**Product**
A floor-standing palletizing robot with a vacuum gripper for panels.

**Who needs it, and why**
- We supply builders of panel lines, who set the robot between their own conveyors and pallets.
- Stacking by hand needs two people, and limits the line's pace.

**Work**
- Panels of 2,000 × 800 mm, up to 120 kg, always carried level.
- Payload 180 kg, gripper included.
- Reach 3,200 mm from the turning axis to the tool's axis.
- Stack from 150 to 1,900 mm above the floor, at 2.0 to 2.8 m from the turning axis.
- Turning range ±185° at the base and ±350° at the tool.
- Speeds: base 105°/s, arm joints 95°/s, tool 300°/s.
- Repeatability ±0.5 mm.
- Holding points can be moved when the panel changes.

**Fit and supply**
- Tool face to ISO 9409-1: 160 mm pitch circle, six M10, centring bore 100 mm, dowel 10 mm. Builders may fit their own grippers.
- Floor fixing within 1.4 × 1.4 m.
- At most 2,000 kg complete, for the usual forklift.
- The builder's cabinet gives 400 V three-phase drive outputs, 24 V, a serial data line and a field bus. Air comes at 6 bar.

**Environment and safety**
- Indoors, with wood dust. Drives and electrical housings to IP65.
- The arm holds its pose with full load when power fails.
- An overrun at base or arm joints ends softly.

**Volume and cost**
- 300 a year.
- Works cost below €32,000, without the cabinet.
- Processes and suppliers are open.

The designer's answer:

**What the brief loads**

The payload weighs 180 × 9.81 = 1,766 N. A level tool needs no free wrist tilt, so four driven axes are enough: waist, shoulder, elbow and flange.

**1. A jointed arm on a pedestal**

I divide the arm's reach into 350 mm from waist to shoulder, links of 1,250 and 1,350, and 250 from wrist to flange, 3,200 in all.

The cups' lips hang 340 below the tool face. On a 750 mm pedestal they rise to about 2,190 mm at 2.8 m out, the worst place for a tall stack. Bolted to the floor, the arm would reach only 1,440 there. The spare 290 mm lifts a panel over the stack.

**2. Two parallelograms keep the tool level**

A driven wrist tilt would need another motor and reducer. A reducer of the flange's size weighs 12.5 kg, and alone adds 12.5 × 9.81 × 2.6 = 320 N m at the shoulder. Rods do the job without power.

- The load's overhang makes 1,766 × 0.25 = 441 N m; the wrist's own mass brings it to about 565.
- The rear rod's lever is shortest with the arm fully back: 500 × sin 18° = 154 mm, so 3.7 kN. The upper rod sees 565 / 0.174 = 3.2 kN. I allow 5 kN for acceleration.
- The upper rod is an 80 × 50 × 3 box section of 736 mm²: 7 MPa.
- The controller limits shoulder and elbow together, so that the linkage never folds flat.

**3. The shoulder needs help**

The tool stays level, so the payload acts at the wrist pivot's 2.6 m: 1,766 × 2.6 = 4,590 N m. A 24 N m motor through 219:1 at 85% gives 4,470 continuously, and the arm's own weight is still to come.

A counterweight for 7,000 N m on a 0.6 m lever would weigh 1,190 kg and break the mass limit. I use a hydropneumatic cylinder. Its 63 mm bore and 35 mm rod leave 2,155 mm², so 190 bar pulls 41 kN. With the arm level the lever is 186 mm, which gives 7,600 N m; I count on 7,000 after friction. The drive then keeps about 3,600 N m, an estimate still to be tested. With the lower arm at 45° the cylinder's lever is only 153 mm and its pressure nearer 110 bar than 190, so there the drive works close to its rated torque.

**4. Four drives, two motor sizes**

| Axis | Ratio | Rated / peak | Motor speed at full rate |
|---|---|---|---|
| Waist | 193.5 | 3,950 / 9,880 N m | 3,390 rpm |
| Shoulder | 219 | 4,470 / 11,180 N m | 3,470 rpm |
| Elbow | 219 | 4,470 / 11,180 N m | 3,470 rpm |
| Flange | 71 | 480 / 1,200 N m | 3,550 rpm |

- Main motors may run at 4,000 rpm, the flange motor at 4,500.
- **Waist:** the load's inertia at full reach is 180 × 3.2² = 1,840 kg m². Peak torque brings that alone to speed in 0.34 s; the arm's inertia lengthens this.
- **Elbow:** the payload takes 1,766 × 1.35 = 2,380 N m. The other 2,090 would hold 157 kg more at the wrist.
- **Flange:** panel and gripper have about 63 kg m², so peak torque reaches 300°/s in 0.28 s.
- **Brakes:** 48 N m × 219 = 10,500 N m at shoulder and elbow.

Cycloidal reducers carry the links on their own main bearings. One arm reducer serves two joints, and one main motor serves three, which makes 900 alike a year, but for the shoulder's stronger brake. That serves the cost aim.

**5. A waist that turns more than once round**

A spur stage sets the waist motor aside and frees the centre for an 80 mm cable bore. Its 0.15 mm backlash at 135 mm radius, divided by 43, is 0.08 mm at the flange.

A fixed stop cannot allow 370° of travel. A column pin therefore pushes a loose ring's finger up to 18° either way, against a buffer 2° past the range.

**6. Links and pedestal**

- **Base, column and lower arm:** hollow sand castings in ductile iron. Weldments would need many fitted plates for the curved shells, 300 times a year.
- **Forearm:** one A356 casting with 7 mm general walls. A carbon tube would be lighter, but needs moulds, curing and bonded metal ends, against the cost aim.
- **Coupler, rear rod and wrist housing:** sand-cast A356. Metal dies would not pay at 300 a year.
- **Pedestal:** S355, with a rolled tube 820 × 10 between cut flanges. For 30 kN m in an emergency stop, the worst of twelve anchors on 1,110 mm pulls 4 × 30 / (12 × 1.11) = 9 kN.

**7. A gripper that can be rearranged**

Slotted 40 mm profiles let each cup holder slide along its rail. The 24 cups hold 170 N each, 4,080 N in all, against a panel of 1,177 N. The controller must nowhere accelerate it sideways by more than (4,080 / 240 − 9.81) × 0.5 = 3.6 m/s², for double safety at a friction of 0.5; this costs pace. Nor may the panel's corners, 1.08 m out, gain speed any faster as the flange turns it, so 300°/s takes 5.24 × 1.08 / 3.6 = 1.6 s. Each cup has its own ejector, so one leaking cup does not empty the others. The main air valve and the ejectors' suction valves are open without current; valves that shut would drop the panel when power fails.

**8. Lines through the arm**

Ten lines rise through the waist: four motor power leads, four signal leads, the gripper's lead and its air. They fill 17% of the bore. Conduits carry those that go further round shoulder, elbow and wrist, but the elbow motor's two leads cross the elbow in the open. A loop over the deck takes up the flange's turns. A board in a side box reads the four resolvers, so one data cable goes to the cabinet. A clip on the floor flange holds the motor cable 4 mm clear of the flange's edge; without it, only 0.4 mm would be left.

**Making**

- Sand-cast and milled: links, console, data box and motor housings.
- Turned: shafts, pins, hubs, caps and spacers; bearing seats are ground.
- Hobbed and case-hardened: waist pinion and centre gear.
- Laser-cut: covers, lids, gaskets, deck and uprights. The hood is also rolled; the guard band is spun.
- Brushed: the edges of cut plates and sheets, to a 0.5 mm round, as square ones can cut.
- Sawn: gripper profiles and upper rod tube.
- Bought: reducers, frameless motor kits, brakes, resolvers, bearings, seals, accumulators, connectors, ejectors and cups.

**Assembly and service**

1. Weld the pedestal, anchor it and screw on the cable clip.
2. With the column on its side, bolt on the waist reducer and the base. Set this on the pedestal.
3. Fit the waist motor, console and data box.
4. Fit the shoulder reducer, lower arm and shoulder motor; then forearm, coupler and elbow motor.
5. Press the rod bearings into their eyes on the bench, where the eye can be backed; then hang the rear rod.
6. Pin on the wrist, then the upper rod.
7. Fit covers and gauge cartridges. Pin the counterbalance on without pressure, then charge it and fit its hood.
8. Bolt on the gripper. Thread the harness while openings are free, and fill the reducers before the first run.

With the arm and wrist propped, and the cylinder's oil let out so that it can't lift the arm, the shoulder, elbow and flange motors come off without parting the links; the waist motor lifts straight out only with the rear rod off. The stop ring and its pin are renewed after a crash.

**Check against the brief**

| Target | Verdict |
|---|---|
| Payload 180 kg, panel 120 kg | Within peak torque; continuous duty to be tested, as the shoulder drive is close to its rating with the lower arm at 45°. The gripper's estimated 57 kg leaves 123 for the panel, so gripper and arm must be weighed; if the shoulder's rating is passed, it needs a larger motor |
| Panel 2,000 × 800, level | Met by geometry: the cups span 1,450 × 584 over their rims, and the linkage keeps them level |
| Reach 3,200 mm | Met, 3,200 |
| Stack 150 to 1,900 mm | Met by geometry; 2,190 at the worst radius. At 150, shoulder and elbow need 60° and 18° at 2.0 m, 78° and −34° at 2.8 m, all in range |
| Ranges | Met at the drives, ±185° and ±350°; the lines' twist is to be tested |
| Speeds | Met on motor speed, but missed with a 120 kg panel: at 2.8 m out, the cups' 3.6 m/s² allows the waist only √(3.6 / 2.8) = 1.13 rad/s, or 65°/s, the shoulder √(3.6 / 2.2) = 1.28 rad/s, or 73°/s, and the elbow √(3.6 / 1.35) = 1.63 rad/s, or 93°/s, which the controller must keep to. Full waist speed needs 240 × (9.81 + 9.4 / 0.5) = 6,870 N of suction, so larger cups, unless the buyer agrees to less; I have yet to ask |
| Repeatability ±0.5 mm | To be tested |
| Movable holding points | Met: the holders slide along 1,830 mm rails |
| Tool face | Met: 160 mm pitch circle, six M10, 100 mm bore, 10 mm dowel |
| Floor fixing 1.4 m | Met, 1,230 mm across |
| Mass 2,000 kg | Not shown yet: budget 1,650, pieces about 1,800. Harness, oil and the parts still missing must fit in the other 200, and be weighed |
| Supplies | Met in kind: 400 V, 24 V, RS-485, field bus and 6 bar. The builder must confirm 18 A for each main motor, 45 at peak, and 440 l/min of air |
| IP65 | To be tested |
| Hold without power | Met by calculation for the arm: the shoulder's brake holds 10,500 N m, against a load near the drive's 4,470. The panel is held while the air lasts, as its valves are open without current; how long that is on the builder's line is to be tested, and an air receiver sized to match. Whether the cups hold while the brakes stop a moving arm must be worked out |
| Soft ends of travel | Missed: waist, shoulder and elbow have buffers, still to be tested, but only the controller keeps the linkage from folding flat. At full speed the payload puts ½ × 1,840 × 1.83² = 3,080 J into the waist's 28 mm buffer, 110 kN: all three joints need hydraulic dampers, still to be sized, and the forearm damped stops on the coupler. With the arm fully back, the elbow's peak torque against those stops puts 11.18 / 0.154 = 73 kN into the rear rod, so rod and pins must be stronger |
| Works cost €32,000 | Not costed, which must be done from quotes before release; shared drives, sand castings and the cast forearm serve it |

**Trade-offs I accept**

- The pieces weigh 9% more than my budget.
- Without its counterbalance, the shoulder exceeds its drive's rated torque and comes within 5% of its peak, to be checked once the arm is weighed. That load, 7,000 + 3,600 = 10,600 N m, also beats its brake, so it needs a stronger one, still to be sized, and a pressure switch that stops the arm.
- Peak torque is up to 2.3 times the reducers' ratings, so their maker must agree the duty.
- The flange has no hard stop; only the controller protects its lines, so it needs a trailing stop too.
- Some screw heads bear on cast skin, and need spot faces.
- The main motor cap has a 0.17 mm sliver to dress off.

The model doesn't have the dampers, forearm stops, stronger rear rod and pins, stronger brake, pressure switch, flange stop, air receiver and spot faces yet. I hold back its release until they are in it, and until weights, cost, the cups' hold in a brake stop and the answers of buyer, builder and reducer maker are known; the rest is for shop and controller.

design.py (build123d, millimetres) builds the pieces and their assembly, and ends with product, the parts list, where each made piece names the folder of its shop programs. Its other words: bodies: what moves as one, the first standing still; joins: how the copies of a body hold; joints: a tree, each at 0 in the pose drawn; stops: copies that meet at the end of a range; loops: pins that close a linkage; couples: gears, screws, belts and cables; followers: pushed along until they touch; cables: drawn only; order: each copy with the way it comes from, and how far; show: about six seconds of the product at work; stands: false if it is held, hung or bolted down; mounted: what a wall, door or bench holds; pushed: stays until it is moved on; yearly: how many are made in a year; spec: the ratings, loads, sizes and flows of such a product; drives: what moves each axis; tools: tool points with their payload. Part 1 of 5:

FILE: design.py
"""Four-axis palletizing robot (180 kg, 3200 reach) on its pedestal, with a vacuum gripper for panels."""
import math
from collections import defaultdict
from contextlib import contextmanager
from functools import cache
from types import SimpleNamespace as Sizes
from typing import NamedTuple

from build123d import *


UP, DOWN, NEAR, FAR, REAR, FRONT = (0, 0, 1), (0, 0, -1), (0, -1, 0), (0, 1, 0), (1, 0, 0), (-1, 0, 0)
STOCK = 3  # machining stock on castings
LEAD = 0.8  # lead-in chamfer of seats and spigots
MILLED_PLAY, TURNED_PLAY = 0.12, 0.07  # a spigot is this much under its seat; a motor is centred by its gear before its bolts are tightened
GEAR_PLAY = 0.0005  # a reducer's pilots are this share of their diameter under their seats
SQUEEZE = 0.4  # each lip of a hydraulic seal is drawn this far into its face
PRESS = 0.04  # a pressed pin is this much over its H7 bore; a clamped head or a set screw keeps it there
RING_FIT, BALL_FIT = 0.02, 0.01  # a journal is this much over its bearing's bore: m5 for rollers, k5 for balls, whose fixed seat (K7) is as much under
SEAT_FIT = 0.03  # an N7 seat is this much under its roller bearing
TOOLING_D = 6.6  # holes that hold a piece on the machine's plate
PITCH = {3: 0.5, 4: 0.7, 5: 0.8, 6: 1, 8: 1.25, 10: 1.5, 12: 1.75, 16: 2, 20: 2.5, 24: 3}
CLEARANCE = {3: 3.4, 4: 4.5, 5: 5.5, 6: 6.6, 8: 9, 10: 11, 12: 13.5, 16: 17.5, 20: 22, 24: 26}
HEAD_D = {3: 5.5, 4: 7, 5: 8.5, 6: 10, 8: 13, 10: 16, 12: 18, 16: 24}  # ISO 4762
KEY_AF = {3: 2.5, 4: 3, 5: 4, 6: 5, 8: 6, 10: 8, 12: 10, 16: 14}
SMALL_KEY_AF = {5: 3, 6: 4, 8: 5, 10: 6}  # countersunk and button heads
WASHERS = {16: (17, 30, 3), 20: (21, 37, 3), 24: (25, 44, 4)}  # ISO 7089
SINK = 2.24  # ISO 10642 head, in thread diameters

# ---- Axes and links. The arm points along -x; y is across it.
PEDESTAL_H = 750
COLUMN_Z = PEDESTAL_H + 300  # underside of the column
SHOULDER_X, SHOULDER_H = -350, 450  # from the column's origin
LOWER_ARM, FOREARM, WRIST_OUT, WRIST_DOWN = 1250, 1350, 250, 250
LEAN = 3
REAR_HORN, REAR_HORN_ANGLE = 500, 33
FRONT_HORN, FRONT_HORN_ANGLE = 465, 139
WAIST_RANGE, SHOULDER_RANGE, ELBOW_RANGE, FLANGE_RANGE = (-185, 185), (-42, 87), (-106, 74), (-350, 350)


def polar(r, angle, x=0, z=0):
    return x + r * math.cos(math.radians(angle)), z + r * math.sin(math.radians(angle))


SHOULDER = (SHOULDER_X, COLUMN_Z + SHOULDER_H)
ELBOW = polar(LOWER_ARM, 90 + LEAN, *SHOULDER)
WRIST = (ELBOW[0] - FOREARM, ELBOW[1])
REAR_PIN, FRONT_PIN = polar(REAR_HORN, REAR_HORN_ANGLE), polar(FRONT_HORN, FRONT_HORN_ANGLE)
ANCHOR = (SHOULDER_X + REAR_PIN[0], SHOULDER_H + REAR_PIN[1])  # the rear rod's pin on the column

# ---- Pedestal
FLOOR_D, FLOOR_BORE, PLATE_T, TOP_T = 1230, 740, 30, 29.5  # the top flange is faced after welding
TUBE_D, TUBE_T = 820, 10
ANCHOR_PCD, ANCHOR_N, ANCHOR_M, ANCHOR_L = 1110, 12, 20, 70
CABLE_CLIP = Sizes(bore=27, od=33, width=16, axis=17, foot=(-8, 36), t=3, screw=27)  # it keeps the motor cable off the floor flange's edge
BASE_D, BASE_FLATS, BASE_PCD, BASE_M, BASE_PAIR, BASE_PAD = 1020, 900, 950, 24, 7.5, 35
LOCATOR_D, LOCATOR_HEAD, LOCATOR_SHANK, LOCATOR_M = 20, 29, (12, 16), 6  # a screw from below holds each locating pin

# ---- Base frame, guard band, connector console and data box
BASE_SEAT, BASE_ROOM_D, BASE_CEILING = 180, 840, 146
BAND_T, BAND_FOOT_D, BAND_TOP_D, BAND_HOLE_D, BAND_Z, BAND_HEM, BAND_H, BAND_R, BAND_N = 2, 890, 780, 720, 112, 22, 182, 6, 6
PORT_X, PORT_Z, PORT_Y, PORT_D, BASE_PORT_SCREWS, BASE_PORT_PAD, DATA_PORT_SCREWS, DATA_PORT_PAD = 455, 72, 55, 46, (230, 44), (260, 72), (84, 44), (112, 72)
PORT_GASKET_T, LID_GASKET_T, SQUEEZED = 5, 3, 0.8  # fitted, a gasket keeps this share of its thickness
# Each lead passes its port through a hole of its own in the gasket, which grips and seals it: (x, y, diameter)
POWER_LEADS_R, BOARD_LEAD_D, BOARD_LEAD_Y = 14.5, 6, -3
POWER_LEADS = [(*polar(POWER_LEADS_R, 90 - 60 * k), d) for k, d in enumerate((12, 12, 10, 12, 12, 12))]
SIGNAL_LEADS = [(*polar(15, 200 + 47 * k, 0, -1), 8) for k in range(4)]
EARTH_M, LUG_T, LUG_L, LUG_BARREL = 8, 2, 28, 8.4  # earth screws and their cable lugs
BOX_WALL, BOX_BOSS, BOX_DRAFT, LID_T = 6, 22, 1.5, 4
CONSOLE_W, CONSOLE_Z, CONSOLE_X, CONSOLE_SLOPE, CONSOLE_EDGE, CONSOLE_GAP = 360, (22, 212), 598, 13, 8, 3  # x is that of the sloping face's middle; the gap is to the band
CONSOLE_RIM, CONSOLE_RIM_T = 22, 14
HAND_HOLE_COVER, HAND_HOLE_X = (112, 190), 496
DATA_BOX = Sizes(w=156, h=152, deep=88, rise=40, port=(-10, -77))  # its port lies so far up and out from the middle of the console's face
BOARD, BOARD_T, BOARD_HOLES, BOARD_POST = (112, 74), 1.6, (102, 64), 16
CABINET_SOCKET, AXIS_SOCKETS = (-38.25, -29), [(x, 30) for x in (-33, -11, 11, 33)]  # on the board
MOTOR_PLUG_AT, DATA_PLUG_AT, AIR_INLET_AT = (-124, -2), (0, 56), (124, 56)

# ---- Cycloidal reducers; z = 0 is the case flange's seat, the output lies toward +z
WAIST_GEAR = Sizes(name="Waist reducer", rating=4900, flange=(520, 35), pilot=(440, 60), body=(456, 110), out=(400, 120), case_screws=(488, 16, 16, 60), out_screws=(340, 12, 16), hole=((151, 60), (96, 180)), ratio=43, kg=(62, 62))
ARM_GEAR = Sizes(name="Arm reducer", rating=4900, flange=(370, 30), pilot=(290, 65), body=(320, 62), out=(270, 75), case_screws=(345, 16, 12, 55), out_screws=(210, 12, 16), hole=((53, 45), (38, 75)), ratio=219, kg=(24, 33))
WRIST_GEAR = Sizes(name="Wrist reducer", rating=780, flange=(222, 18), pilot=(170, 40), body=(188, 38), out=(150, 45), case_screws=(205, 12, 8, 35), out_screws=(72, 8, 10), hole=((39, 20), (28, 45)), ratio=71, kg=(5.5, 7))
REGISTER, RELIEF = 18, 2  # a reducer's seat is this deep; behind it the casting stands this far off
O_RING, O_RING_Z, INPUT_SINK = 3, -10, 15  # cord and place of the ring on each pilot; the input gear's counterbore
GROOVE_W, GROOVE_H, EFFICIENCY = 4, 2.4, 0.85
MODULE, PINION_TEETH, CENTRE_TEETH, BACKLASH = 2.5, 24, 108, 0.15  # waist spur stage
PINION_FACE, CENTRE_FACE, CENTRE_WEB = 34, 32, 14
HUB_D, HUB_BORE, HUB_TOP, HUB_SCREWS = 150, 100, 80, (125, 6, 8)  # the waist reducer's input hub
CABLE_TUBE_D, CABLE_TUBE_BORE, CABLE_TUBE_COLLAR, CABLE_TUBE_SEAL, CABLE_TUBE_GROOVE = 90, 80, (120, 6), (90, 110, 12), (91, 14, 18)

# ---- Servo motors; z = 0 is the flange face, the shaft points to -z
MAIN_MOTOR = Sizes(name="Main motor", flange=170, flange_t=18, clip=228, pcd=200, bolt=12, bolt_l=35, spigot=(130, 4), flats=163, corners=177, wall=26, joint=135, brake_z=155, cap_z=205,
                   cap_t=12, cap_flats=136, cap_corners=145, length=260, tie=(157, 6, 100), stator=144, gap_d=100, yoke=9, poles=10, rotor_bore=45, stack=(28, 128), winding=11, front=(35, 72, 17), seal=(35, 52, 7),
                   rear=(25, 52, 15), end=(32, 58), end_m=10, key=(10, 8, 40), sleeve=50, brake=(128, 44), brake_bore=22, brake_screws=(112, 6, 50), brake_key=(6, 6, 20), resolver=(17, 52, 25),
                   torque=24, rpm=4000, holds=48, wave=(51.6, 43.5, 0.6, 2.4, 100), bearings=("ball bearing 6207-2RS, 35 x 72 x 17", "BEARING 6205"), kg=1, kit=(4900, 2100, 4500))  # kit: grams of stator, winding and rotor
WRIST_MOTOR = Sizes(name="Wrist motor", flange=116, flange_t=12, clip=154, pcd=132, bolt=8, bolt_l=30, spigot=(95, 3), flats=110, corners=118, wall=24, joint=112, brake_z=128, cap_z=170,
                    cap_t=9, cap_flats=88, cap_corners=92, length=218, tie=(101, 4, 80), stator=90, gap_d=56, yoke=7.2, poles=8, rotor_bore=30, stack=(37, 91), winding=10, front=(25, 52, 15), seal=(25, 40, 7),
                    rear=(17, 40, 12), end=(22, 40), end_m=8, key=(6, 6, 28), sleeve=36, brake=(82, 36), brake_bore=15, brake_screws=(70, 4, 40), brake_key=(5, 5, 14), resolver=(12, 37, 18),
                    torque=8, rpm=4500, holds=10, wave=(39.6, 33.2, 0.5, 1.9, 70), bearings=("BEARING 6205", "BEARING 6203"), kg=0.33, kit=(1287, 726, 693))
MOTOR_DRAFT, SHIELD_SPIGOT, CAP_SPIGOT, AIR_GAP, WINDING_GAP = 1, 5, 3, 0.6, 3
SOCKET_M, SOCKET_PITCH, SOCKET_AXIS, SOCKET_REACH, PLUG_L = 20, 1.5, 26, 30, 62

# ---- Column; side outlines are (x, z, corner radius)
DISC = [(0, 3), (395, 3), (395, 22), (390, 28), (364, 44), (356, 100, 26), (262, 102), (238, 134), (0, 134)]
DISC_ROOM = [(270, -9), (381, -9), (381, 17), (352, 35), (345, 76), (335, 87), (238, 88), (238, 62), (270, 46)]
GEAR_ROOM_H, TUB_FLOOR, MOTOR_FLOOR, MOTOR_PAD = 115, 134, 140, 162
WAIST_MOTOR_Y = -MODULE * (PINION_TEETH + CENTRE_TEETH) / 2
TUB_Y, TUB_STEP, TUB_WALL, TUB_RIM, TUB_NOSE, TUB_COVE = (-270, 126), (-95, 44), 13, 10, 44, 30  # ahead of the step, the far wall stands back from the lower arm
TUB = [(-230, 60), (320, 60), (320, 180), (416, 184), (379, 362, 20), (190, 372, 500), (49, 420, 600), (-70, 482, 400), (-190, 590), (-500, 590), (-500, 60)]
TUB_FRONT = [(-218, 20), (600, 20), (600, 800), (-330, 800), (-330, 560), (-446, 312), (-356, 212, 200)]
TUB_ROOM = [(-283, TUB_FLOOR), (307, TUB_FLOOR), (307, 193), (400, 197), (369, 349), (304, 352), (304, 720), (-300, 720), (-424, 310), (-345, 220, 100)]
TUB_PAD, TUB_PAD_T, TUB_PAD_HOLES = [(296, 92), (319, 92), (319, 181, 4), (415, 185), (380, 354, 8), (330, 350, 70), (296, 296, 90)], 12, [(366, 292), (347, 250), (346, 205)]
KNEE, TAIL_SLOPE, TAIL_Y, TAIL_EDGE = (448, 148), 12, (-238, 128), 24  # the tail's rear face leans forward from its knee
TAIL = [(250, 24), (404, 24, 36), (446, 54, 36), (*polar(10, 90 + TAIL_SLOPE, *KNEE), 36), (*polar(240, 90 + TAIL_SLOPE, *KNEE), 44), (330, 378, 120), (250, 340)]
HUMP_REAR, HUMP_TOP, HUMP_R, HUMP_Y, HUMP_EDGE = 176, 660, 190, (-135, TUB_STEP[1]), 56
HUMP = [(-270, 60), (HUMP_REAR, 60), (HUMP_REAR, HUMP_TOP, HUMP_R), (-270, HUMP_TOP)]
HUMP_HOLES = [(0, 58), (24, 30)]  # degrees up its corner, and round its edge
MOTOR_WAY = (92, -76)  # the waist motor is lowered past the hump here
NICHE = [(-140, TUB_FLOOR), (84, TUB_FLOOR), (84, 470, 200), (10, 612, 140), (-66, 646, 100), (-140, 646, 10)]
BRIDGE, BRIDGE_POCKET = [(-300, 630), (-290, 662), (-100, 680, 400), (30, 724), (112, 705), (124, 620), (-20, 620)], [(-76, 672, 3), (18, 664, 6), (8, 702, 6)]
RIB, RIB_T = [(90, 120), (198, 120), (198, 490, 160), (164, 572, 160), (130, 612, 40), (114, 700), (90, 700)], 28
FAR_WALL = [(-90, 120), (214, 120), (212, 290, 200), (244, 410, 200), (228, 515, 120), (168, 588, 120), (66, 608, 60), (-90, 470)]
FAR_WALL_Y, GUSSET_X, GUSSET = (88, 112, 130), (180, 194), [(-50, 120), (120, 120), (120, 372), (-50, 492)]  # the wall's rim starts at the first y; the gusset is (y, z)
ARM_SWEEP = [(-700, 190), (-200, 190, 100), (-98, 330), (-76, 330, 10), (-76, 414, 100), (-38, 491), (90, 649), (90, 690), (-700, 690)]
CLAMPING_BOSSES = [((356, -214, 381), 38), ((150, -286, 108), 52)]  # place and diameter
BARREL_D, BARREL_Y, BARREL_WALL, BARREL_END = 444, (-277, 45), 21, 35
BARREL_MOUTH = [196, 180, 187, 185, 168, 150, 141, 143, 150, 160, 190, 242]  # radii of the egg-shaped opening, every 30 degrees
STRIPS_X, STRIP_W, STRIP_Z, STRIP_T = (-83, 67), 72, (165, 325), 7  # pads for the transport forks
BRACKET = [(120, 6), (405, 6, 30), (520, 108), (520, 130), (120, 130)]
BRACKET_PLAN, BRACKET_TOP = [(200, 120), (396, 120), (396, 180, 60), (508, 250, 30), (508, 382, 30), (330, 382, 60), (170, 270, 20), (140, 180)], 112  # its root, which joins the tail
BRACKET_ROOM = [(372, 196), (440, 262, 40), (440, 354, 8), (335, 354, 40), (272, 314)]
CLEVIS_TOES, CLEVIS_FOOT, CLEVIS_KNEE = (280, 318), 14, (394, 188, 100)  # each cheek runs forward to its toe, and down through the bracket
DISC_RIB, DISC_RIB_T, DISC_RIB_ANGLES = [(230, 10), (384, 10), (384, 24), (356, 42), (348, 94), (230, 94)], 20, (24, 38, 52)  # they tie the bracket to the reducer's seat
SHELF, SHELF_Y = (-590, 258), (0, 20, 156)  # the shoulder's front buffer; where its web starts, and where its shelf starts and ends
SHELF_WEB = [(-440, 270), (-490, 200, 40), (-560, 198, 20), (-620, 236, 8), (-620, SHELF[1]), (-570, SHELF[1], 30), (-530, 370)]
SHELF_SECTION = [(-540, 202, 4), (-560, 202, 10), (-617, 238, 4), (-617, SHELF[1]), (-540, SHELF[1])]
WINDOW, REAR_COVER_T, REAR_COVER_FAR, REAR_COVER_H, REAR_COVER_SKIRT = (210, 110), 3, 92, 180, 104
REAR_COVER_WING = [(447, 50), (408, 24), (330, 24, 8), (323, 164, 4), (422, 166, 4)]  # its lower part, from the side
CONDUIT_D, CONDUIT_R, CONDUIT_Z, CONDUIT_CLAMP, CONDUIT_PORT, CLAMP_REACH = 50, 402, 72, -93, (381, 102), 36
SHOULDER_MOTOR_Y, ADAPTER_D, ADAPTER_T, ADAPTER_FLOOR = -35, 316, 20, 32
SHOULDER_GEAR_Y = BARREL_Y[1] + ADAPTER_T

# ---- Waist stop, under the guard band: a pin of the column pushes the finger of a trailing ring against one of two buffers on the base
STOP_PIN_R, STOP_PIN_ANGLE, STOP_PIN_D, STOP_PIN_SEAT, STOP_PIN_HEAD = 298, 45, 48, (50, 104), (58, 6)  # it is pressed in from above, and can be renewed
STOP_PIN_BOSS = [(230, -28), (334, -41), (334, 41), (230, 28)]  # between two ribs of the disc
STOP_RING, STOP_RING_Z, STOP_RING_PLAY = (430, 500, 15), 173, 1  # it turns on a greased spigot of the base, and the reducer keeps it there
FINGER_R, FINGER_ARC, WAIST_BUFFER_R, WAIST_BUFFER_Z, WAIST_LUG = 376, 6, 356, 176, (34, 48)  # the arc is in degrees to each side; each buffer's lug, along and across its axis
STOP_SWING = round(WAIST_RANGE[1] + 2 - 180 + math.degrees(STOP_PIN_D / 2 / STOP_PIN_R) + FINGER_ARC)  # the finger meets a buffer 2 degrees past the range

# ---- Lower arm; its outlines are (x, z, corner radius) from the side and (y, z, corner radius) from behind
ARM_SIDE = [(-206, 0), (-158, 170, 400), (-95, 900, 1200), (-99, 1100, 300), (-160, 1250), (164, 1250), (171, 290, 220), (224, 130, 200), (218, 0)]
ARM_BACK, ARM_EDGES = [(77, -20), (283, -20), (253, 1270), (98, 1270), (98, 282, 110), (77, 226, 110)], (16, 30)
ARM_WALL, FOOT_D, FOOT_Y, FOOT_RECESS, HEAD_OD, HEAD_Y = 11, 450, (72, 288), 386, 332, 260
ARM_POCKET, ARM_WEB, OUTPUT_RECESS = 254, 32, 6
ARM_COVER_D, ARM_COVER_T, ARM_COVER_SCREWS, GROMMET_HOLE = 290, 3, (272, 6, 6), 70
ARM_HOLE, ARM_HOLE_D, ARM_BOSS, ARM_LEAD_PORT = (40, 796), 46, (40, 925), (-100, 170, 965)
STOP_R, STOP_ANGLES, STOP_Y = 260, (255, 297), 58  # the elbow's front and rear buffer, about its axis
BUFFER_D, BUFFER_H, BUFFER_M, STOP_LUG_ARC, STOP_LUG_ROOT = 36, 28, 10, 14, -44
BUFFER_LUGS = [([(-20, 1042), (-16, 984)], [(-6, 1050), (2, 910)], 312), ([(72, 1040), (88, 996)], [(40, 1044), (62, 972)], 305)]  # the back of each lug at its top and at its foot, and how far out its foot runs

# ---- Zeroing: at its zero, each axis has a notch under the pin of a gauge cartridge
GAUGE_M, GAUGE_BORE, GAUGE_REACH, GAUGE_GAP, NOTCH_D = 12, 8, 60, 2, 4
WAIST_NOTCH, SHOULDER_NOTCH, ELBOW_NOTCH = (378, 150), (240, 225), (212, 169)  # radius and angle

# ---- Elbow and forearm; the link slants across from the elbow to the wrist
FOREARM_SIDE = [(0, -176), (-130, -150, 200), (-300, -42, 420), (-590, 0, 1500), (-1010, -34, 3000), (-1350, -53), (-1350, 53), (-990, 78, 3000), (-640, 140, 3000), (-300, 207, 900), (0, 176)]
FOREARM_W, FOREARM_EDGE, FOREARM_SLANT = 128, 48, 3
FOREARM_WALL, ELBOW_HUB_D, ELBOW_HUB_Y, FOREARM_EYE = 7, 372, -136, (124, 150)
ELBOW_GEAR_Y, ELBOW_MOTOR_Y, ELBOW_WALL = 5, -180, 34
FOREARM_PORTS, FOREARM_PORT_H = [(-400, 75, 150), (-1090, 18, 100)], 56  # core prints and cable ways, each with its length
PORT_WALL, PORT_LINING = 13, [(36, -40), (72, -184), (72, 184), (36, 40)]  # round the port at the wrist the wall thickens inward, within this (radius, length)
FOREARM_GATE, FOREARM_GATE_D = (-660, 34, 64), 44  # a pad on the far side
RING_BEARING, RING_SHOULDER, RING_SCREWS, RING_PILOT = (250, 310, 25), 266, (200, 8, 10), (140, 14)
RING_GROOVE, CLAMP_GAP = (135, 5, 9), 1.2  # hub and clamp ring stand off by the gap, so that they squeeze the bearing
COUPLER_Y, COUPLER_D, COUPLER_HOLE, COUPLER_DRAFT, COUPLER_WEB, BOSS_RISE = (-185, -147), 352, 272, 2, 11, 3
COUPLER_FLANKS = (380, 380, 610)  # hollow arcs from the front eye to the hub, on to the rear eye, and back
COUPLER_POCKETS = [[(178, 105, 10), (300, 178, 100), (358, 222, 10), (340, 268, 10), (250, 232, 300), (80, 194, 10)], [(-170, 112, 10), (-80, 196, 10), (-215, 246, 200), (-286, 286, 8), (-308, 240, 8), (-232, 178, 100)]]
CLAMP_RING, CLAMP_SCREWS = (348, 294, 7), (331, 8, 6)

# ---- Rods and their pivots
ROD_Y, ROD_W, ROD_WEB, ROD_EYE_D, LUG_W, LUG_D, FORK = -50, 86, 12, 106, 48, 96, (30, 62)
REAR_ROD = [(-34, 14), (33, 117, 500), (67, 226, 1500), (94, 369, 1500), (108, 510, 1500), (112, 652, 1500), (95, 813, 1500), (60, 978, 1500), (18, 1092, 1500), (-42, 1228),
            (44, 1266), (97, 1090, 1500), (145, 965, 1500), (204, 800, 1500), (227, 640, 1500), (218, 500, 1500), (190, 362, 1500), (144, 225, 1500), (98, 110, 1500), (46, -10)]
ROD_POCKET = [(46, 112, 8), (80, 224, 1500), (107, 368, 1500), (121, 510, 1500), (125, 652, 1500), (108, 815, 1500), (73, 981, 1500), (31, 1096, 1500), (-4, 1180, 8), (50, 1198, 8),
              (84, 1086, 1500), (132, 961, 1500), (191, 797, 1500), (214, 640, 1500), (205, 502, 1500), (177, 365, 1500), (131, 229, 1500), (80, 100, 8)]
UPPER_TUBE, UPPER_TUBE_T, EYE_D, EYE_NECK, EYE_TANG, GLUE_GAP = (80, 50), 3, 90, 50, 90, 0.1
ROD_BEARING = Sizes(name="30206", bore=30, od=62, width=17.25, inner=16, outer=14, roller=7.5, rollers=16, angle=13.856, lean=11.927, apex=-100.123, s=111.295, grams=(75, 155), neck=40, cap=(90, 76, 4, 5), seal=7, shim=50)
WRIST_BEARING = Sizes(name="30210", bore=50, od=90, width=21.75, inner=20, outer=17, roller=9.4, rollers=20, angle=15.996, lean=14.12, apex=-127.99, s=143.474, grams=(170, 370), neck=60, cap=(124, 107, 6, 6), seal=8, shim=70)
EYE_GAP, EYE_LIP_D, CAP_T, CAP_SPIGOT_L, LONG_SPACER, WASHER, WASHER_M = 6, 55, 9, 2.3, 80, (40, 8), 10
SHIM_T = 0.5  # the shim under each bearing cap is chosen to set the preload
EYE_W = ROD_BEARING.seal + 2 * ROD_BEARING.width + CAP_SPIGOT_L
SEALS = {"Cable tube seal": CABLE_TUBE_SEAL, "Eye seal": (ROD_BEARING.neck, EYE_LIP_D, ROD_BEARING.seal), **{name: (b.neck, b.od, b.seal) for name, b in (("Fork seal", ROD_BEARING), ("Wrist seal", WRIST_BEARING))}}
HORN_T = COUPLER_Y[1] - COUPLER_Y[0]

# ---- Wrist
DRUM_D, DRUM_Z, CHEEK, CHEEK_D, WRIST_HORN_T, PIN_ROOM, WRIST_ROOM = 246, (-120, -45), (82, 122), 146, 36, 52, 46
WRIST_CHEEK = [(-250, -116), (-176, -116, 60), (18, -68), (-36, 60), (-128, -32, 60), (-250, -50)]
WRIST_HORN = [(-396, 290), (-384, 246, 60), (-317, 144, 200), (-292, 48, 16), (-222, 54, 16), (-236, 130, 40), (-196, 160, 30), (-140, 124, 100), (-76, 42, 24), (-150, -40), (-20, -50), (58, 30),
              (24, 78, 200), (-69, 177, 500), (-186, 268, 400), (-334, 348)]
OUTPUT_HUB_D, TOOL_FLANGE_D, TOOL_FLANGE_T, HUB_PILOT = 220, 200, 35, (120, 4)
TOOL_PCD, TOOL_N, TOOL_M, TOOL_BORE, TOOL_BORE_L, TOOL_DOWEL = 160, 6, 10, 100, 20, 10  # ISO 9409-1-160-6-M10

# ---- Counterbalance; its frame has z from the rear pivot to the rod eye
BALANCE_Y, BALANCE_PIVOT, CRANK_R, CRANK_ANGLE, CRANK_BOSS = 320, (470, 290), 190, -13, 70
CLEVIS, CYLINDER_EYE, BALANCE_PIN, ROD_END_W, ROD_END_BALL = (27, 50), (90, 50), (35, 100), 35, 55
CYLINDER_BORE, CYLINDER_OD, CYLINDER_Z, MANIFOLD_Z, PISTON_Z, PISTON_ROD_D = 63, 90, (70, 400), 312, (85, 125), 35
GLAND, GLAND_SCREWS, ROD_THREAD, ROD_END_L = (108, 15, 48), (88, 6, 8), (30, 2, 40), 110
# With the arm upright, oil and nitrogen stand at the first pressure, at full stroke at the second, in bar: the pull takes up to 7000 N m off the shoulder's drive.
BALANCE_BAR = (110, 190)
BOTTLE_X, BOTTLE_D, BOTTLE_L, BOTTLE_M, GALLERY_Z = 105, 110, 170, 18, 349
HOOD_TOP, HOOD_CROWN, HOOD_SHOULDER, HOOD_FLAT, HOOD_LEG = 164, (330, 26), (30, 79), 4, 226  # crown and shoulders: inside radius, and angle on each side
HOOD_T, HOOD_Z, HOOD_END_T, HOOD_END_LEG, HOOD_END_SCREWS_AT, STRAP, STRAP_Z, STRAP_LEG = 2, (-92, 400), 3, 250, (176, 160), (70, 3), 70, 4

# ---- Gripper; z = 0 is the tool flange's face
ADAPTER_PLATE, PROFILE, SLOT = (200, 15), 40, Sizes(mouth=8.2, lip=4.3, room=20, deep=12.2, floor=8, core=6.8)
DECK_W, DECK_Y, DECK_T, DECK_WINDOW_W, DECK_WINDOWS, DECK_SCREWS_Y = 440, (-790, 525), 10, 220, [(-620, -400), (-350, -150), (150, 450)], (-380, -100, 100, 470)
BEAM_X, BEAM_Y, POST_Y, POST_L, RAIL_Y = 160, (-680, 525), -660, 80, (-815, 1015)
UPRIGHTS = {"Wide upright": (120, 170), "Narrow upright": (490, 60)}  # place along the beams, and width
HOLDER, HOLDER_STEM, HOLDER_SCREW, STEM_M, STEM_L, CUP_D, CUP_H = 56, (22, -10), 16, 20, 84, 80, 40
# Each cup is set along its rail to suit the panels: (rail, side of it), with -1 toward the front
CUPS_Y = {(1, 1): (-770, -610, -440, 305), (1, -1): (-770, -520, -350, -255, -160, 245, 330, 560), (-1, 1): (-560, -470, -295, -85, 290, 380, 600), (-1, -1): (-560, -420, 200, 285, 425)}
EJECTOR, EJECTOR_N, EJECTOR_PITCH, EJECTOR_Y, FILTER_Y = (204, 82, 40), 6, 26, (-535, -320), -110
VALVE_BOX, TERMINAL_BOX, BOX_SCREWS, SENSOR_Y, SENSOR_H = (180, 100, 56), (200, 90, 50), 120, 880, 180
G_QUARTER = (13.157, 1.337)  # G1/4


# ---- Places
def at(x=0, y=0, z=0, up=UP, side=None):
    return Location(Plane((x, y, z), x_dir=side or (FAR if abs(up[0]) == 1 else REAR), z_dir=up))


def across(point, y, up=NEAR):
    """A place on a joint's axis, given by its (x, z)."""
    return at(point[0], y, point[1], up)


def radial(r, angle, z):
    return Rot(0, 0, angle) * at(r, 0, z, REAR)


def circle(centre, pcd, n, start=0):
    return [centre * Rot(0, 0, start + 360 * k / n) * Pos(pcd / 2, 0, 0) for k in range(n)]


def corners(centre, w, h):
    return [centre * Pos(i * w / 2, j * h / 2, 0) for i, j in ((-1, -1), (1, -1), (1, 1), (-1, 1))]


def rise(dz):
    return Pos(0, 0, dz)


def raised(places, dz):
    return [p * rise(dz) for p in places]


FLIP = Rot(180, 0, 0)


# ---- Sketches and bodies
def contour(points):
    """A face through (u, v) or (u, v, corner radius); a radius shrinks to the room that it has."""
    spots, edges, ends = [Vector(p[0], p[1]) for p in points], [], []
    for k, p in enumerate(spots):
        a, b = spots[k - 1] - p, spots[(k + 1) % len(spots)] - p
        half = math.radians(a.get_angle(b)) / 2
        if len(points[k]) < 3:
            ends.append((p, p))
            continue
        back = min(points[k][2] / math.tan(half), 0.49 * a.length, 0.49 * b.length)
        r, a, b = back * math.tan(half), a.normalized(), b.normalized()
        ends.append((p + a * back, p + b * back))
        edges.append(Edge.make_three_point_arc(ends[-1][0], p + (a + b).normalized() * (r / math.sin(half) - r), ends[-1][1]))
    edges += [Edge.make_line(ends[k - 1][1], ends[k][0]) for k in range(len(ends))]
    face = Face(Wire(edges))
    return face if face.normal_at().Z > 0 else -face


def webbed(circles, flanks):
    """A face round circles (x, y, r), listed counter-clockwise, with a hollow tangent arc from each to the next."""
    touch, edges = [], []
    for (x, y, r), (u, v, s), big in zip(circles, circles[1:] + circles[:1], flanks):
        a, b = Vector(x, y), Vector(u, v)
        along = ((r + big) ** 2 - (s + big) ** 2 + (b - a).length ** 2) / (2 * (b - a).length)
        way = (b - a).normalized()
        centre = a + way * along + way.cross(Vector(UP)) * math.sqrt((r + big) ** 2 - along ** 2)
        p, q = a + (centre - a).normalized() * r, b + (centre - b).normalized() * s
        edges.append(Edge.make_three_point_arc(p, centre + ((p + q) / 2 - centre).normalized() * big, q))
        touch.append((p, q))
    for k, (x, y, r) in enumerate(circles):
        start, end = touch[k - 1][1], touch[k][0]
        edges.append(Edge.make_tangent_arc(start, Vector(UP).cross(start - Vector(x, y)), end))
    face = Face(Wire(edges))
    return face if face.normal_at().Z > 0 else -face


def slab(points, y0, y1, edge=0, wall=0):
    """A side outline, from y0 to y1, with its two rims rounded; with a wall, the room inside it."""
    with BuildPart() as part:
        with BuildSketch(Plane.XZ.offset(wall - y1)):
            add(contour(points))
            if wall:
                offset(amount=-wall, kind=Kind.INTERSECTION)
        extrude(amount=y1 - y0 - 2 * wall)
        if edge > wall:
            fillet([e for f in part.faces().filter_by(Plane.XZ) for e in f.edges()], edge - wall)
    return part.part


def prism(points, z0, z1, taper=0):
    with BuildPart() as part:
        with BuildSketch(Plane.XY.offset(z0)):
            add(contour(points))
        extrude(amount=z1 - z0, taper=taper)
    return part.part


def oblong(w, h, r, x=0, y=0):
    return [(x + i * w / 2, y + j * h / 2, r) for i, j in ((-1, -1), (1, -1), (1, 1), (-1, 1))]


def spun(points, place=Location()):
    """A profile of (radius, z), revolved about z."""
    with BuildPart() as part:
        with BuildSketch(Plane.XZ):
            add(contour(points))
        revolve(axis=Axis.Z)
    return part.part.moved(place)


def drum(d, z0, z1, place=Location(), edge=0, bore=0):
    rim = (edge,) if edge else ()
    return spun([(bore / 2, z0), (d / 2, z0, *rim), (d / 2, z1, *rim), (bore / 2, z1)], place)


def bevelled(d, z0, z1, edge, place=Location()):
    return spun([(0, z0), (d / 2 - edge, z0), (d / 2, z0 + edge), (d / 2, z1 - edge), (d / 2 - edge, z1), (0, z1)], place)


def cone(d, z0, z1, draft, place=Location()):
    """A boss or pocket of diameter d at z0, drafted toward z1."""
    return spun([(0, z0), (d / 2, z0), (d / 2 - abs(z1 - z0) * math.tan(math.radians(draft)), z1), (0, z1)], place)


def block(x, y, z, place=Location()):
    return Solid.make_box(x[1] - x[0], y[1] - y[0], z[1] - z[0], Plane((x[0], y[0], z[0]))).moved(place)


def hexagon(flats, z0, z1):
    return prism([polar(flats / math.sqrt(3), 60 * k) for k in range(6)], z0, z1)


def mound(foot, top, place=Location()):
    """A drafted lug from one outline to another with as many corners; each is (points, z)."""
    return Solid.make_loft([contour(points).outer_wire().moved(place * rise(z)) for points, z in (foot, top)], True)


def gear_outline(teeth):
    """Involute spur teeth of 20 degrees; the first tooth is centred on +x."""
    pitch = MODULE * teeth / 2
    base, tip, root = pitch * math.cos(math.radians(20)), pitch + MODULE, pitch - 1.25 * MODULE
    involute = lambda r: math.tan(a := math.acos(min(base / r, 1))) - a
    half = lambda r: math.degrees((math.pi * MODULE - BACKLASH) / (4 * pitch) + involute(pitch) - involute(r))
    radii, edges = [root + (tip - root) * k / 5 for k in range(6)], []
    for k in range(teeth):
        mid, gap = 360 * k / teeth, 360 / teeth
        edges += [Edge.make_spline([Vector(polar(r, mid + way * half(r))) for r in radii]) for way in (-1, 1)]
        edges.append(Edge.make_line(polar(tip, mid - half(tip)), polar(tip, mid + half(tip))))
        edges.append(Edge.make_line(polar(root, mid + half(root)), polar(root, mid + gap - half(root))))
    return Face(Wire(edges))


# ---- Machined features. Each has a place whose +z points out of the metal; the shop's programs are written from the same lists.
class Hole(NamedTuple):
    at: Location
    d: float
    depth: float
    pitch: float = 0  # tapped, to this depth
    through: bool = False
    ream: bool = False
    sink: float = 0  # countersink's diameter

    def drill(self):
        """Diameter and depth of the drill that goes first."""
        if self.pitch:
            return round(self.d - self.pitch + 1e-6, 1) if self.d < 14 else round(2 * (self.d - self.pitch)) / 2, self.depth + (0 if self.through else 3 * self.pitch)
        return round(self.d) - (0.3 if self.d <= 13 else 0.5) if self.ream else self.d, self.depth

    def solid(self):
        core, deep = self.drill()
        mouth = [(self.sink / 2, 0.01), (self.sink / 2, 0), (self.d / 2, (self.d - self.sink) / 2)] if self.sink else [(self.d / 2, 0.01)]
        foot = [(core / 2, -self.depth), (core / 2, -deep)] if deep > self.depth else [(core / 2, -deep)] * (self.ream and not self.through)
        return spun([(0, 0.01), *mouth, (self.d / 2, -self.depth), *foot, (0, -deep - (0 if self.through else 0.3 * core))], self.at)


class Round(NamedTuple):
    """A round cut from top to bottom; the metal starts at diameter air, and a boss may stay standing."""
    at: Location
    d: float
    top: float
    bottom: float
    air: float = 0
    boss: float = 0
    lead: float = 0
    fit: bool = False

    def solid(self):
        r, b, c = self.d / 2, self.boss / 2, self.lead
        if b:
            return spun([(b, self.bottom), (r, self.bottom), (r, self.top), *([(b - c, self.top), (b, self.top - c)] if c else [(b, self.top)])], self.at)
        return spun([(0, self.bottom), (r, self.bottom), *([(r, self.top - c), (r + c, self.top)] if c else [(r, self.top)]), (0, self.top)], self.at)


class Groove(Round):
    """A ring groove in a face, between the diameters boss and d."""


class Flat(NamedTuple):
    """A flat of w by h with round corners, cut down from top."""
    at: Location
    w: float
    h: float
    top: float = STOCK
    r: float = 9

    def solid(self):
        with BuildPart() as part:
            with BuildSketch():
                SlotOverall(self.w, self.h) if self.h == 2 * self.r else RectangleRounded(self.w, self.h, self.r)
            extrude(amount=self.top + 0.5)
        return part.part.moved(self.at)


def drilled(places, d, depth, through=True):
    return [Hole(p, d, depth, through=through) for p in places]


def cleared(places, m, depth):
    return drilled(places, CLEARANCE[m], depth)


def sunk(places, m, depth):
    return [Hole(p, CLEARANCE[m], depth, through=True, sink=round(SINK * m + 0.1, 1)) for p in places]


def tapped(places, m, depth, through=False, pitch=0):
    return [Hole(p, m, depth, pitch or PITCH[m], through) for p in places]


def reamed(places, d, depth, through=True):
    return [Hole(p, d, depth, through=through, ream=True, sink=d + 1) for p in places]


def faced(place, d, air=0, top=STOCK):
    return Round(place, d, top, 0, air)


def seat(place, d, depth, air=0, start=0):
    return Round(place, d, -start, -depth, air, lead=LEAD, fit=True)


def spigot(place, d, high, outside):
    return Round(place, outside, high, 0, d, d, LEAD, True)


def gauge_hole(place, depth):
    return tapped([place], GAUGE_M, 16) + drilled([place], GAUGE_BORE, depth)


def notch(place):
    return Hole(place, NOTCH_D, 1)


def machined(blank, cuts):
    with BuildPart() as part:
        add(blank)
        for kind in (Flat, Round, Hole):
            if tools := [c.solid() for c in cuts if isinstance(c, kind)]:
                add(tools, mode=Mode.SUBTRACT)
    return part.part


class Turned(NamedTuple):
    """Steps of (diameter, z to which it runs), from z0 upward, outside and inside; every outer corner has a chamfer."""
    z0: float
    outside: list
    inside: list = []
    cuts: list = []
    grooves: list = []  # (root diameter, z from, z to)
    chamfer: float = LEAD

    def chain(self, inner):
        """The (radius, z) points of one side, from z0 upward."""
        steps, way = (self.inside or [(0, self.outside[-1][1])], -1) if inner else (self.outside, 1)
        points, z = [], self.z0
        for k, (d, end) in enumerate(steps):
            cs = []
            for other in (k - 1, k + 1):
                step = way * (d - steps[other][0]) / 2 if 0 <= other < len(steps) else 9
                cs.append(min(self.chamfer, 0.5 * step, 0.3 * (end - z)) if step >= 0.5 and d else 0)
            points += [(d / 2 - way * cs[0], z), (d / 2, z + cs[0])] if cs[0] else [(d / 2, z)]
            points += [(d / 2, end - cs[1]), (d / 2 - way * cs[1], end)] if cs[1] else [(d / 2, end)]
            z = end
        return points

    def part(self):
        with BuildPart() as part:
            with BuildSketch(Plane.XZ):
                add(contour(self.chain(False) + self.chain(True)[::-1]))
            revolve(axis=Axis.Z)
            for root, z0, z1 in self.grooves:
                add(drum(root + 40, z0, z1, bore=root), mode=Mode.SUBTRACT)
        return machined(part.part, self.cuts)


class Plate(NamedTuple):
    """A flat piece: its outline (points, a face or a diameter), what is cut out of it, and what is drilled afterwards."""
    outline: object
    t: float
    holes: list = []  # (x, y, diameter)
    windows: list = []
    cuts: list = []

    def face(self):
        with BuildSketch() as flat:
            Circle(self.outline / 2) if isinstance(self.outline, (int, float)) else add(contour(self.outline) if isinstance(self.outline, list) else self.outline)
            for x, y, d in self.holes:
                with Locations((x, y)):
                    Circle(d / 2, mode=Mode.SUBTRACT)
            for window in self.windows:
                add(contour(window), mode=Mode.SUBTRACT)
        return flat.face()

    def part(self):
        with BuildPart() as part:
            extrude(self.face(), self.t, dir=UP)
        return machined(part.part, self.cuts)


def punched(places, d):
    return [(p.position.X, p.position.Y, d) for p in places]


ORIGIN = Location()


# ---- Pedestal
def anchor_places(z):
    return circle(rise(z), ANCHOR_PCD, ANCHOR_N, 180 / ANCHOR_N)


def base_bolt_places(z):
    return [p for way in (-1, 1) for p in circle(rise(z), BASE_PCD, 4, 45 + way * BASE_PAIR)]


def locator_places(z):
    return circle(rise(z), BASE_PCD, 4, 45)


CABLE_CLIP_AT = Pos(310, 486, PLATE_T) * Rot(0, 0, 8)
FLOOR_FLANGE = Plate(FLOOR_D, PLATE_T, [(0, 0, FLOOR_BORE)], cuts=cleared(anchor_places(PLATE_T), ANCHOR_M, PLATE_T) + tapped(circle(rise(PLATE_T), ANCHOR_PCD, ANCHOR_N), ANCHOR_M, PLATE_T, True)
                     + tapped([CABLE_CLIP_AT * Pos(CABLE_CLIP.screw, 0, 0)], 8, 18))
TOP_TOOLING, PIN_PLACES = circle(rise(PLATE_T), FLOOR_BORE + 28, 8), locator_places(TOP_T)[::2]
TOP_FLANGE = Plate(BASE_D, PLATE_T, [(0, 0, FLOOR_BORE)], cuts=[Round(rise(TOP_T), BASE_D + 10, PLATE_T - TOP_T, 0, boss=TUBE_D), *cleared(base_bolt_places(TOP_T), BASE_M, TOP_T),
                                                                *reamed(PIN_PLACES, LOCATOR_SHANK[0], LOCATOR_SHANK[1] + 1, False), *cleared(PIN_PLACES, LOCATOR_M, TOP_T), *drilled(TOP_TOOLING, TOOLING_D, PLATE_T)])
TUBE_H = PEDESTAL_H - PLATE_T - TOP_T


def make_floor_flange():
    return FLOOR_FLANGE.part()


def make_top_flange():
    return TOP_FLANGE.part()


def make_pedestal_tube():
    with BuildPart() as tube:
        with BuildSketch():
            Circle(TUBE_D / 2)
            Circle(TUBE_D / 2 - TUBE_T, mode=Mode.SUBTRACT)
        extrude(amount=TUBE_H)
    return tube.part


# ---- Base frame
def case_places(gear, place):
    return circle(place, *gear.case_screws[:2], 180 / gear.case_screws[1])


def output_places(gear, place):
    return circle(place, *gear.out_screws[:2], 180 / gear.out_screws[1])


BASE_PORT = at(PORT_X, 0, PORT_Z, REAR)  # where the console meets the base: x runs along the base, y is up
POWER_PORT, SIGNAL_PORT = (BASE_PORT * Pos(way * PORT_Y, 0, 0) for way in (-1, 1))


def band_places(r):
    return [radial(r, 30 + 360 * k / BAND_N, BAND_Z + BAND_HEM / 2) for k in range(BAND_N)]


BASE_TOOLING = circle(rise(BASE_SEAT), 660, 4, 45)
BOLT_RECESSES = circle(rise(BASE_PAD), 2 * 478, 4, 45)
BASE_EARTH = BOLT_RECESSES[0] * Pos(0, 25, 0)
STOP_RING_AT = Rot(0, 0, STOP_PIN_ANGLE + 180) * rise(STOP_RING_Z)
WAIST_BUFFERS = [STOP_RING_AT * Rot(0, 0, way * (STOP_SWING + FINGER_ARC)) * at(WAIST_BUFFER_R, way * BUFFER_H, WAIST_BUFFER_Z - STOP_RING_Z, (0, -way, 0), (way, 0, 0)) for way in (-1, 1)]


@cache
def base_casting():
    rim, top = BAND_FOOT_D / 2 - 0.5, BAND_Z + BAND_HEM
    with BuildPart() as base:
        add(spun([(BASE_ROOM_D / 2, -STOCK), (BASE_D / 2, -STOCK), (BASE_D / 2, 34, 8), (rim + 6, BAND_Z - 12, 10), (rim + 4, BAND_Z - 1), (rim, BAND_Z - 1), (rim, top, 3),
                  (252, STOP_RING_Z - 4, 10), (240, STOP_RING_Z + STOCK, 10), (220, STOP_RING_Z + STOCK, 3),
                  (218, BASE_SEAT + OUTPUT_RECESS + STOCK), (194, BASE_SEAT + OUTPUT_RECESS + STOCK), (194, BASE_SEAT + STOCK), (42, BASE_SEAT + STOCK), (42, BASE_SEAT - 18), (136, BASE_SEAT - 18, 8),
                  (146, BASE_CEILING - STOCK), (194, BASE_CEILING - STOCK), (206, BASE_CEILING + 12, 10), (BASE_ROOM_D / 2 - 2, top - 14, 16)]))
        add([prism(oblong(96, 210, 14, 7), STOCK, 120).moved(place) for place in BOLT_RECESSES], mode=Mode.SUBTRACT)
        add(block(*[(-BASE_FLATS / 2, BASE_FLATS / 2)] * 2, (-9, 300)), mode=Mode.INTERSECT)
        for k in range(6):  # ribs under the deck
            add(slab([(200, BASE_CEILING + 20), (200, BASE_CEILING - 2), (426, 40), (426, top - 6)], -7, 7).moved(Rot(0, 0, 20 + 60 * k)))
        for place in WAIST_BUFFERS:  # their lugs end level with the boss, on which the casting lies for its first cut
            long, wide, high = *WAIST_LUG, BASE_SEAT + OUTPUT_RECESS + STOCK - WAIST_BUFFER_Z
            add(slab([(-long - 30, -32), (0, -32), (0, high, 3), (-long, high, 8)], -wide / 2, wide / 2, 3).moved(place * at(up=FAR, side=UP)))
        add(prism(oblong(*BASE_PORT_PAD, 8), -32, 0).moved(BASE_PORT))
        add([drum(PORT_D, -70, 5, place) for place in (POWER_PORT, SIGNAL_PORT)], mode=Mode.SUBTRACT)
    return base.part

BASE_CUTS = [
    faced(FLIP, BASE_D + 20, BASE_ROOM_D - 10), faced(rise(BASE_CEILING) * FLIP, 400, 280),
    faced(rise(BASE_SEAT + OUTPUT_RECESS), 440, 385), seat(rise(BASE_SEAT + OUTPUT_RECESS), WAIST_GEAR.out[0], OUTPUT_RECESS, 80),
    seat(rise(BASE_SEAT), CABLE_TUBE_COLLAR[0], CABLE_TUBE_COLLAR[1], 80),
    Round(rise(STOP_RING_Z), STOP_RING[0] + 26, BASE_SEAT + OUTPUT_RECESS - STOP_RING_Z, STOCK, boss=STOP_RING[0] - STOP_RING_PLAY, lead=LEAD),
    Round(rise(STOP_RING_Z), STOP_RING[1], STOCK, 0, boss=STOP_RING[0] - STOP_RING_PLAY), *tapped(WAIST_BUFFERS, BUFFER_M, 18),
    *(Flat(p * Pos(7, 0, 0), 80, 186) for p in BOLT_RECESSES),
    *cleared(output_places(WAIST_GEAR, rise(BASE_SEAT)), WAIST_GEAR.out_screws[2], BASE_SEAT - BASE_CEILING),
    *cleared(base_bolt_places(BASE_PAD), BASE_M, BASE_PAD), *reamed(locator_places(BASE_PAD), LOCATOR_D, BASE_PAD),
    *tapped(band_places(BAND_FOOT_D / 2), 5, 13), *tapped([BASE_EARTH, BASE_PORT], EARTH_M, 17),
    *tapped(corners(BASE_PORT, *BASE_PORT_SCREWS), 6, 15),
    *drilled(BASE_TOOLING, TOOLING_D, 60)]


def make_base_frame():
    return machined(base_casting(), BASE_CUTS)


def trailing_stop():
    bore, od, t = STOP_RING
    with BuildSketch() as ring:
        Circle(od / 2)
        add(contour([(*polar(r, way * FINGER_ARC), 3) for r, way in ((bore / 2, -1), (FINGER_R, -1), (FINGER_R, 1), (bore / 2, 1))]))
        fillet([v for v in ring.vertices() if v.X > 0 and abs(v.Y) > 1 and math.hypot(v.X, v.Y) < od / 2 + 1], 20)
    return Plate(ring.face(), t, [(0, 0, bore)])


def make_trailing_stop():
    return trailing_stop().part()


BAND_INSIDE = [(BAND_HOLE_D / 2, 0), (BAND_TOP_D / 2, 0, BAND_R), (BAND_FOOT_D / 2, BAND_H - BAND_T - BAND_HEM), (BAND_FOOT_D / 2, BAND_H - BAND_T)]  # built rim up, as it is spun
BAND_PLACE = rise(BAND_Z + BAND_H - BAND_T) * FLIP
BAND_CUTS = cleared([BAND_PLACE.inverse() * p for p in band_places(BAND_FOOT_D / 2 + BAND_T)], 5, 2 * BAND_T)
BAND_CUTS += drilled([BAND_PLACE.inverse() * Pos(*polar(*WAIST_NOTCH), BAND_Z + BAND_H)], NOTCH_D, BAND_T)


def make_guard_band():
    (r0, z0), (r1, z1, _), (r2, z2), (r3, z3) = BAND_INSIDE
    slope = math.atan2(z2 - z1, r2 - r1)
    outside = [(r3 + BAND_T, z3), (r2 + BAND_T, z2 - BAND_T * math.tan(math.pi / 4 - slope / 2)), (r1 + BAND_T * math.tan(slope / 2), -BAND_T, BAND_R + BAND_T), (r0, -BAND_T)]
    return machined(spun(BAND_INSIDE + outside), BAND_CUTS)


# ---- Connector console, which is the motor cable's junction housing: z = 0 is its sloping face; x runs across, y up the slope
CONSOLE_FACE = Pos(CONSOLE_X, 0, sum(CONSOLE_Z) / 2) * Rot(0, -CONSOLE_SLOPE, 0) * at(up=REAR)
CONSOLE_H = (CONSOLE_Z[1] - CONSOLE_Z[0]) / math.cos(math.radians(CONSOLE_SLOPE))
CONSOLE_OPENING = (CONSOLE_W - 2 * CONSOLE_RIM, round(CONSOLE_H) - 2 * CONSOLE_RIM)
CONSOLE_FLOOR = BASE_PORT * rise(SQUEEZED * PORT_GASKET_T + BOX_WALL)
HAND_HOLE, HAND_HOLE_SIZE = Pos(HAND_HOLE_X, 0, CONSOLE_Z[1]), tuple(v - 2 * CONSOLE_RIM for v in HAND_HOLE_COVER)
DATA_PORT = CONSOLE_FACE * at(-CONSOLE_W / 2, *DATA_BOX.port, FRONT, UP)


def console_screws(place=ORIGIN):
    return [place * Pos(i * (CONSOLE_W - CONSOLE_RIM - 4) / 2, j * (CONSOLE_OPENING[1] + CONSOLE_RIM) / 2, 0) for i in (-1, -1 / 3, 1 / 3, 1) for j in (-1, 1)]


def hand_hole_screws(place=ORIGIN):
    return corners(place, *(v - CONSOLE_RIM for v in HAND_HOLE_COVER))


def console_body(wall, face):
    """A low box from the guard band out to the height face over the sloping face; with a wall, the room inside it."""
    gap = BAND_T + CONSOLE_GAP + wall
    with BuildPart() as body:
        add(prism(oblong(CONSOLE_W - 2 * wall, CONSOLE_Z[1] - CONSOLE_Z[0] - 2 * wall, max(CONSOLE_EDGE - wall, 3), 0, sum(CONSOLE_Z) / 2), BAND_HOLE_D / 2, 700).moved(at(up=REAR)))
        add(spun([(0, 0), (BAND_FOOT_D / 2 + gap, 0), (BAND_FOOT_D / 2 + gap, BAND_Z + BAND_HEM), (BAND_TOP_D / 2 + gap, BAND_Z + BAND_H), (0, BAND_Z + BAND_H)]), mode=Mode.SUBTRACT)
        add(block((0, PORT_X + SQUEEZED * PORT_GASKET_T + wall), (-300, 300), (0, BAND_Z + wall)), mode=Mode.SUBTRACT)
        add(block((-300, 300), (-300, 300), (face, 300), CONSOLE_FACE), mode=Mode.SUBTRACT)
    return body.part


@cache
def console_casting():
    with BuildPart() as room:
        add(console_body(BOX_WALL, -CONSOLE_RIM_T))
        for place, size in ((HAND_HOLE, HAND_HOLE_COVER), (DATA_PORT, DATA_PORT_PAD)):  # thick enough for threads
            add(prism(oblong(*size, 8), 2 - CONSOLE_RIM_T, 0).moved(place), mode=Mode.SUBTRACT)
    with BuildPart() as console:
        add(console_body(0, STOCK))
        add(room.part, mode=Mode.SUBTRACT)
        add([prism(oblong(*size, 10), -CONSOLE_RIM_T - 2, 9).moved(place) for place, size in ((CONSOLE_FACE, CONSOLE_OPENING), (HAND_HOLE, HAND_HOLE_SIZE))], mode=Mode.SUBTRACT)
        add([drum(PORT_D, -CONSOLE_RIM_T, CONSOLE_RIM_T, place) for place in (POWER_PORT, SIGNAL_PORT, DATA_PORT)], mode=Mode.SUBTRACT)
    return console.part.moved(CONSOLE_FACE.inverse())


CONSOLE_CUTS = [Flat(ORIGIN, CONSOLE_W + 20, CONSOLE_OPENING[1] + 2 * CONSOLE_RIM + 20), *tapped(console_screws(), 6, CONSOLE_RIM_T, True),
                *tapped(hand_hole_screws(CONSOLE_FACE.inverse() * HAND_HOLE) + corners(CONSOLE_FACE.inverse() * DATA_PORT, *DATA_PORT_SCREWS), 6, CONSOLE_RIM_T - 2, True),
                *cleared(corners(CONSOLE_BACK := CONSOLE_FACE.inverse() * CONSOLE_FLOOR * rise(-BOX_WALL) * FLIP, *BASE_PORT_SCREWS), 6, BOX_WALL), *cleared([CONSOLE_BACK], EARTH_M, BOX_WALL)]


def make_motor_junction_housing():
    return machined(console_casting(), CONSOLE_CUTS)


MOTOR_SOCKET_SCREWS = (35, 130)
CONSOLE_PLATE = oblong(CONSOLE_W, round(CONSOLE_H), CONSOLE_EDGE)
MOTOR_LID = Plate(CONSOLE_PLATE, LID_T, punched(console_screws(), CLEARANCE[6]), [oblong(36, 108, 3, *MOTOR_PLUG_AT)],
                  tapped(corners(Pos(*MOTOR_PLUG_AT, LID_T), *MOTOR_SOCKET_SCREWS), 4, LID_T, True) + tapped([Pos(*p, LID_T) for p in (DATA_PLUG_AT, AIR_INLET_AT)], SOCKET_M, LID_T, True, SOCKET_PITCH))
MOTOR_LID_GASKET = Plate(CONSOLE_PLATE, LID_GASKET_T, MOTOR_LID.holes, [oblong(*CONSOLE_OPENING, 10)])
MOTOR_PORT_GASKET = Plate(oblong(*BASE_PORT_PAD, 8), PORT_GASKET_T, [(x + way * PORT_Y, y, d) for way, leads in ((-1, POWER_LEADS), (1, SIGNAL_LEADS)) for x, y, d in leads]
                          + [(0, 0, CLEARANCE[EARTH_M])] + punched(corners(ORIGIN, *BASE_PORT_SCREWS), CLEARANCE[6]))
HAND_HOLE_LID = Plate(oblong(*HAND_HOLE_COVER, 8), LID_T, punched(hand_hole_screws(), CLEARANCE[6]))
HAND_HOLE_GASKET = Plate(HAND_HOLE_LID.outline, LID_GASKET_T, HAND_HOLE_LID.holes, [oblong(*HAND_HOLE_SIZE, 10)])


def make_motor_junction_lid():
    return MOTOR_LID.part()


def make_motor_lid_gasket():
    return MOTOR_LID_GASKET.part()


def make_motor_port_gasket():
    return MOTOR_PORT_GASKET.part()


def make_hand_hole_cover():
    return HAND_HOLE_LID.part()


def make_hand_hole_gasket():
    return HAND_HOLE_GASKET.part()


# ---- Data box, on the console's near side: z = 0 is the rim, the back lies at z = deep; x as on its port, y down
DATA_BOX_PLACE = DATA_PORT * Pos(0, DATA_BOX.rise, SQUEEZED * PORT_GASKET_T + DATA_BOX.deep) * FLIP
BOARD_Z = DATA_BOX.deep - BOX_WALL - BOARD_POST
BOX_ROOM, BOX_NOTCH = (DATA_BOX.w / 2 - BOX_WALL, DATA_BOX.h / 2 - BOX_WALL), BOX_BOSS - BOX_WALL


def lid_places(place=ORIGIN):
    return corners(place, DATA_BOX.w - BOX_BOSS, DATA_BOX.h - BOX_BOSS)


def board_places(z):
    return corners(rise(z) * FLIP, *BOARD_HOLES)


def box_casting():
    box, (w, h), notch = DATA_BOX, BOX_ROOM, BOX_NOTCH
    room = [p for i, j in ((1, 1), (-1, 1), (-1, -1), (1, -1)) for p in [(i * w, j * (h - notch), 6), (i * (w - notch), j * (h - notch), 7), (i * (w - notch), j * h, 6)][::i * j]]
    with BuildPart() as housing:
        add(prism(oblong(box.w, box.h, 12), -STOCK, box.deep, BOX_DRAFT))
        fillet(housing.edges().group_by(Axis.Z)[-1], 3)
        add(mound((room, -STOCK), ([(x * (1 - 0.027 * box.deep / (w - notch)), y * (1 - 0.027 * box.deep / (h - notch)), r) for x, y, r in room], box.deep - BOX_WALL)), mode=Mode.SUBTRACT)
        for place in board_places(box.deep - BOX_WALL):
            add(cone(13, -1, BOARD_POST, 5, place))
    return housing.part


BOX_BACK = Pos(0, DATA_BOX.rise, DATA_BOX.deep)
BOX_CUTS = [Flat(FLIP, DATA_BOX.w + 20, DATA_BOX.h + 20), Round(BOX_BACK, PORT_D, 0, -BOX_WALL - 1), *tapped(lid_places(FLIP), 6, 14), *cleared(corners(BOX_BACK, *DATA_PORT_SCREWS), 6, BOX_WALL),
            *tapped(board_places(BOARD_Z), 3, 9)]
DATA_LID = Plate(oblong(DATA_BOX.w, DATA_BOX.h, 12), LID_T, punched(lid_places(), CLEARANCE[6]))
DATA_LID_GASKET = Plate(DATA_LID.outline, LID_GASKET_T, DATA_LID.holes, [[p for i, j in ((1, 1), (-1, 1), (-1, -1), (1, -1))
                                                                         for p in [(i * BOX_ROOM[0], j * (BOX_ROOM[1] - 2 * BOX_NOTCH), 4), (i * (BOX_ROOM[0] - 2 * BOX_NOTCH), j * BOX_ROOM[1], 4)][::i * j]]])
DATA_PORT_GASKET = Plate(oblong(*DATA_PORT_PAD, 8), PORT_GASKET_T, [*SIGNAL_LEADS, (0, BOARD_LEAD_Y, BOARD_LEAD_D), *punched(corners(ORIGIN, *DATA_PORT_SCREWS), CLEARANCE[6])])


def make_data_junction_housing():
    return machined(box_casting(), BOX_CUTS)
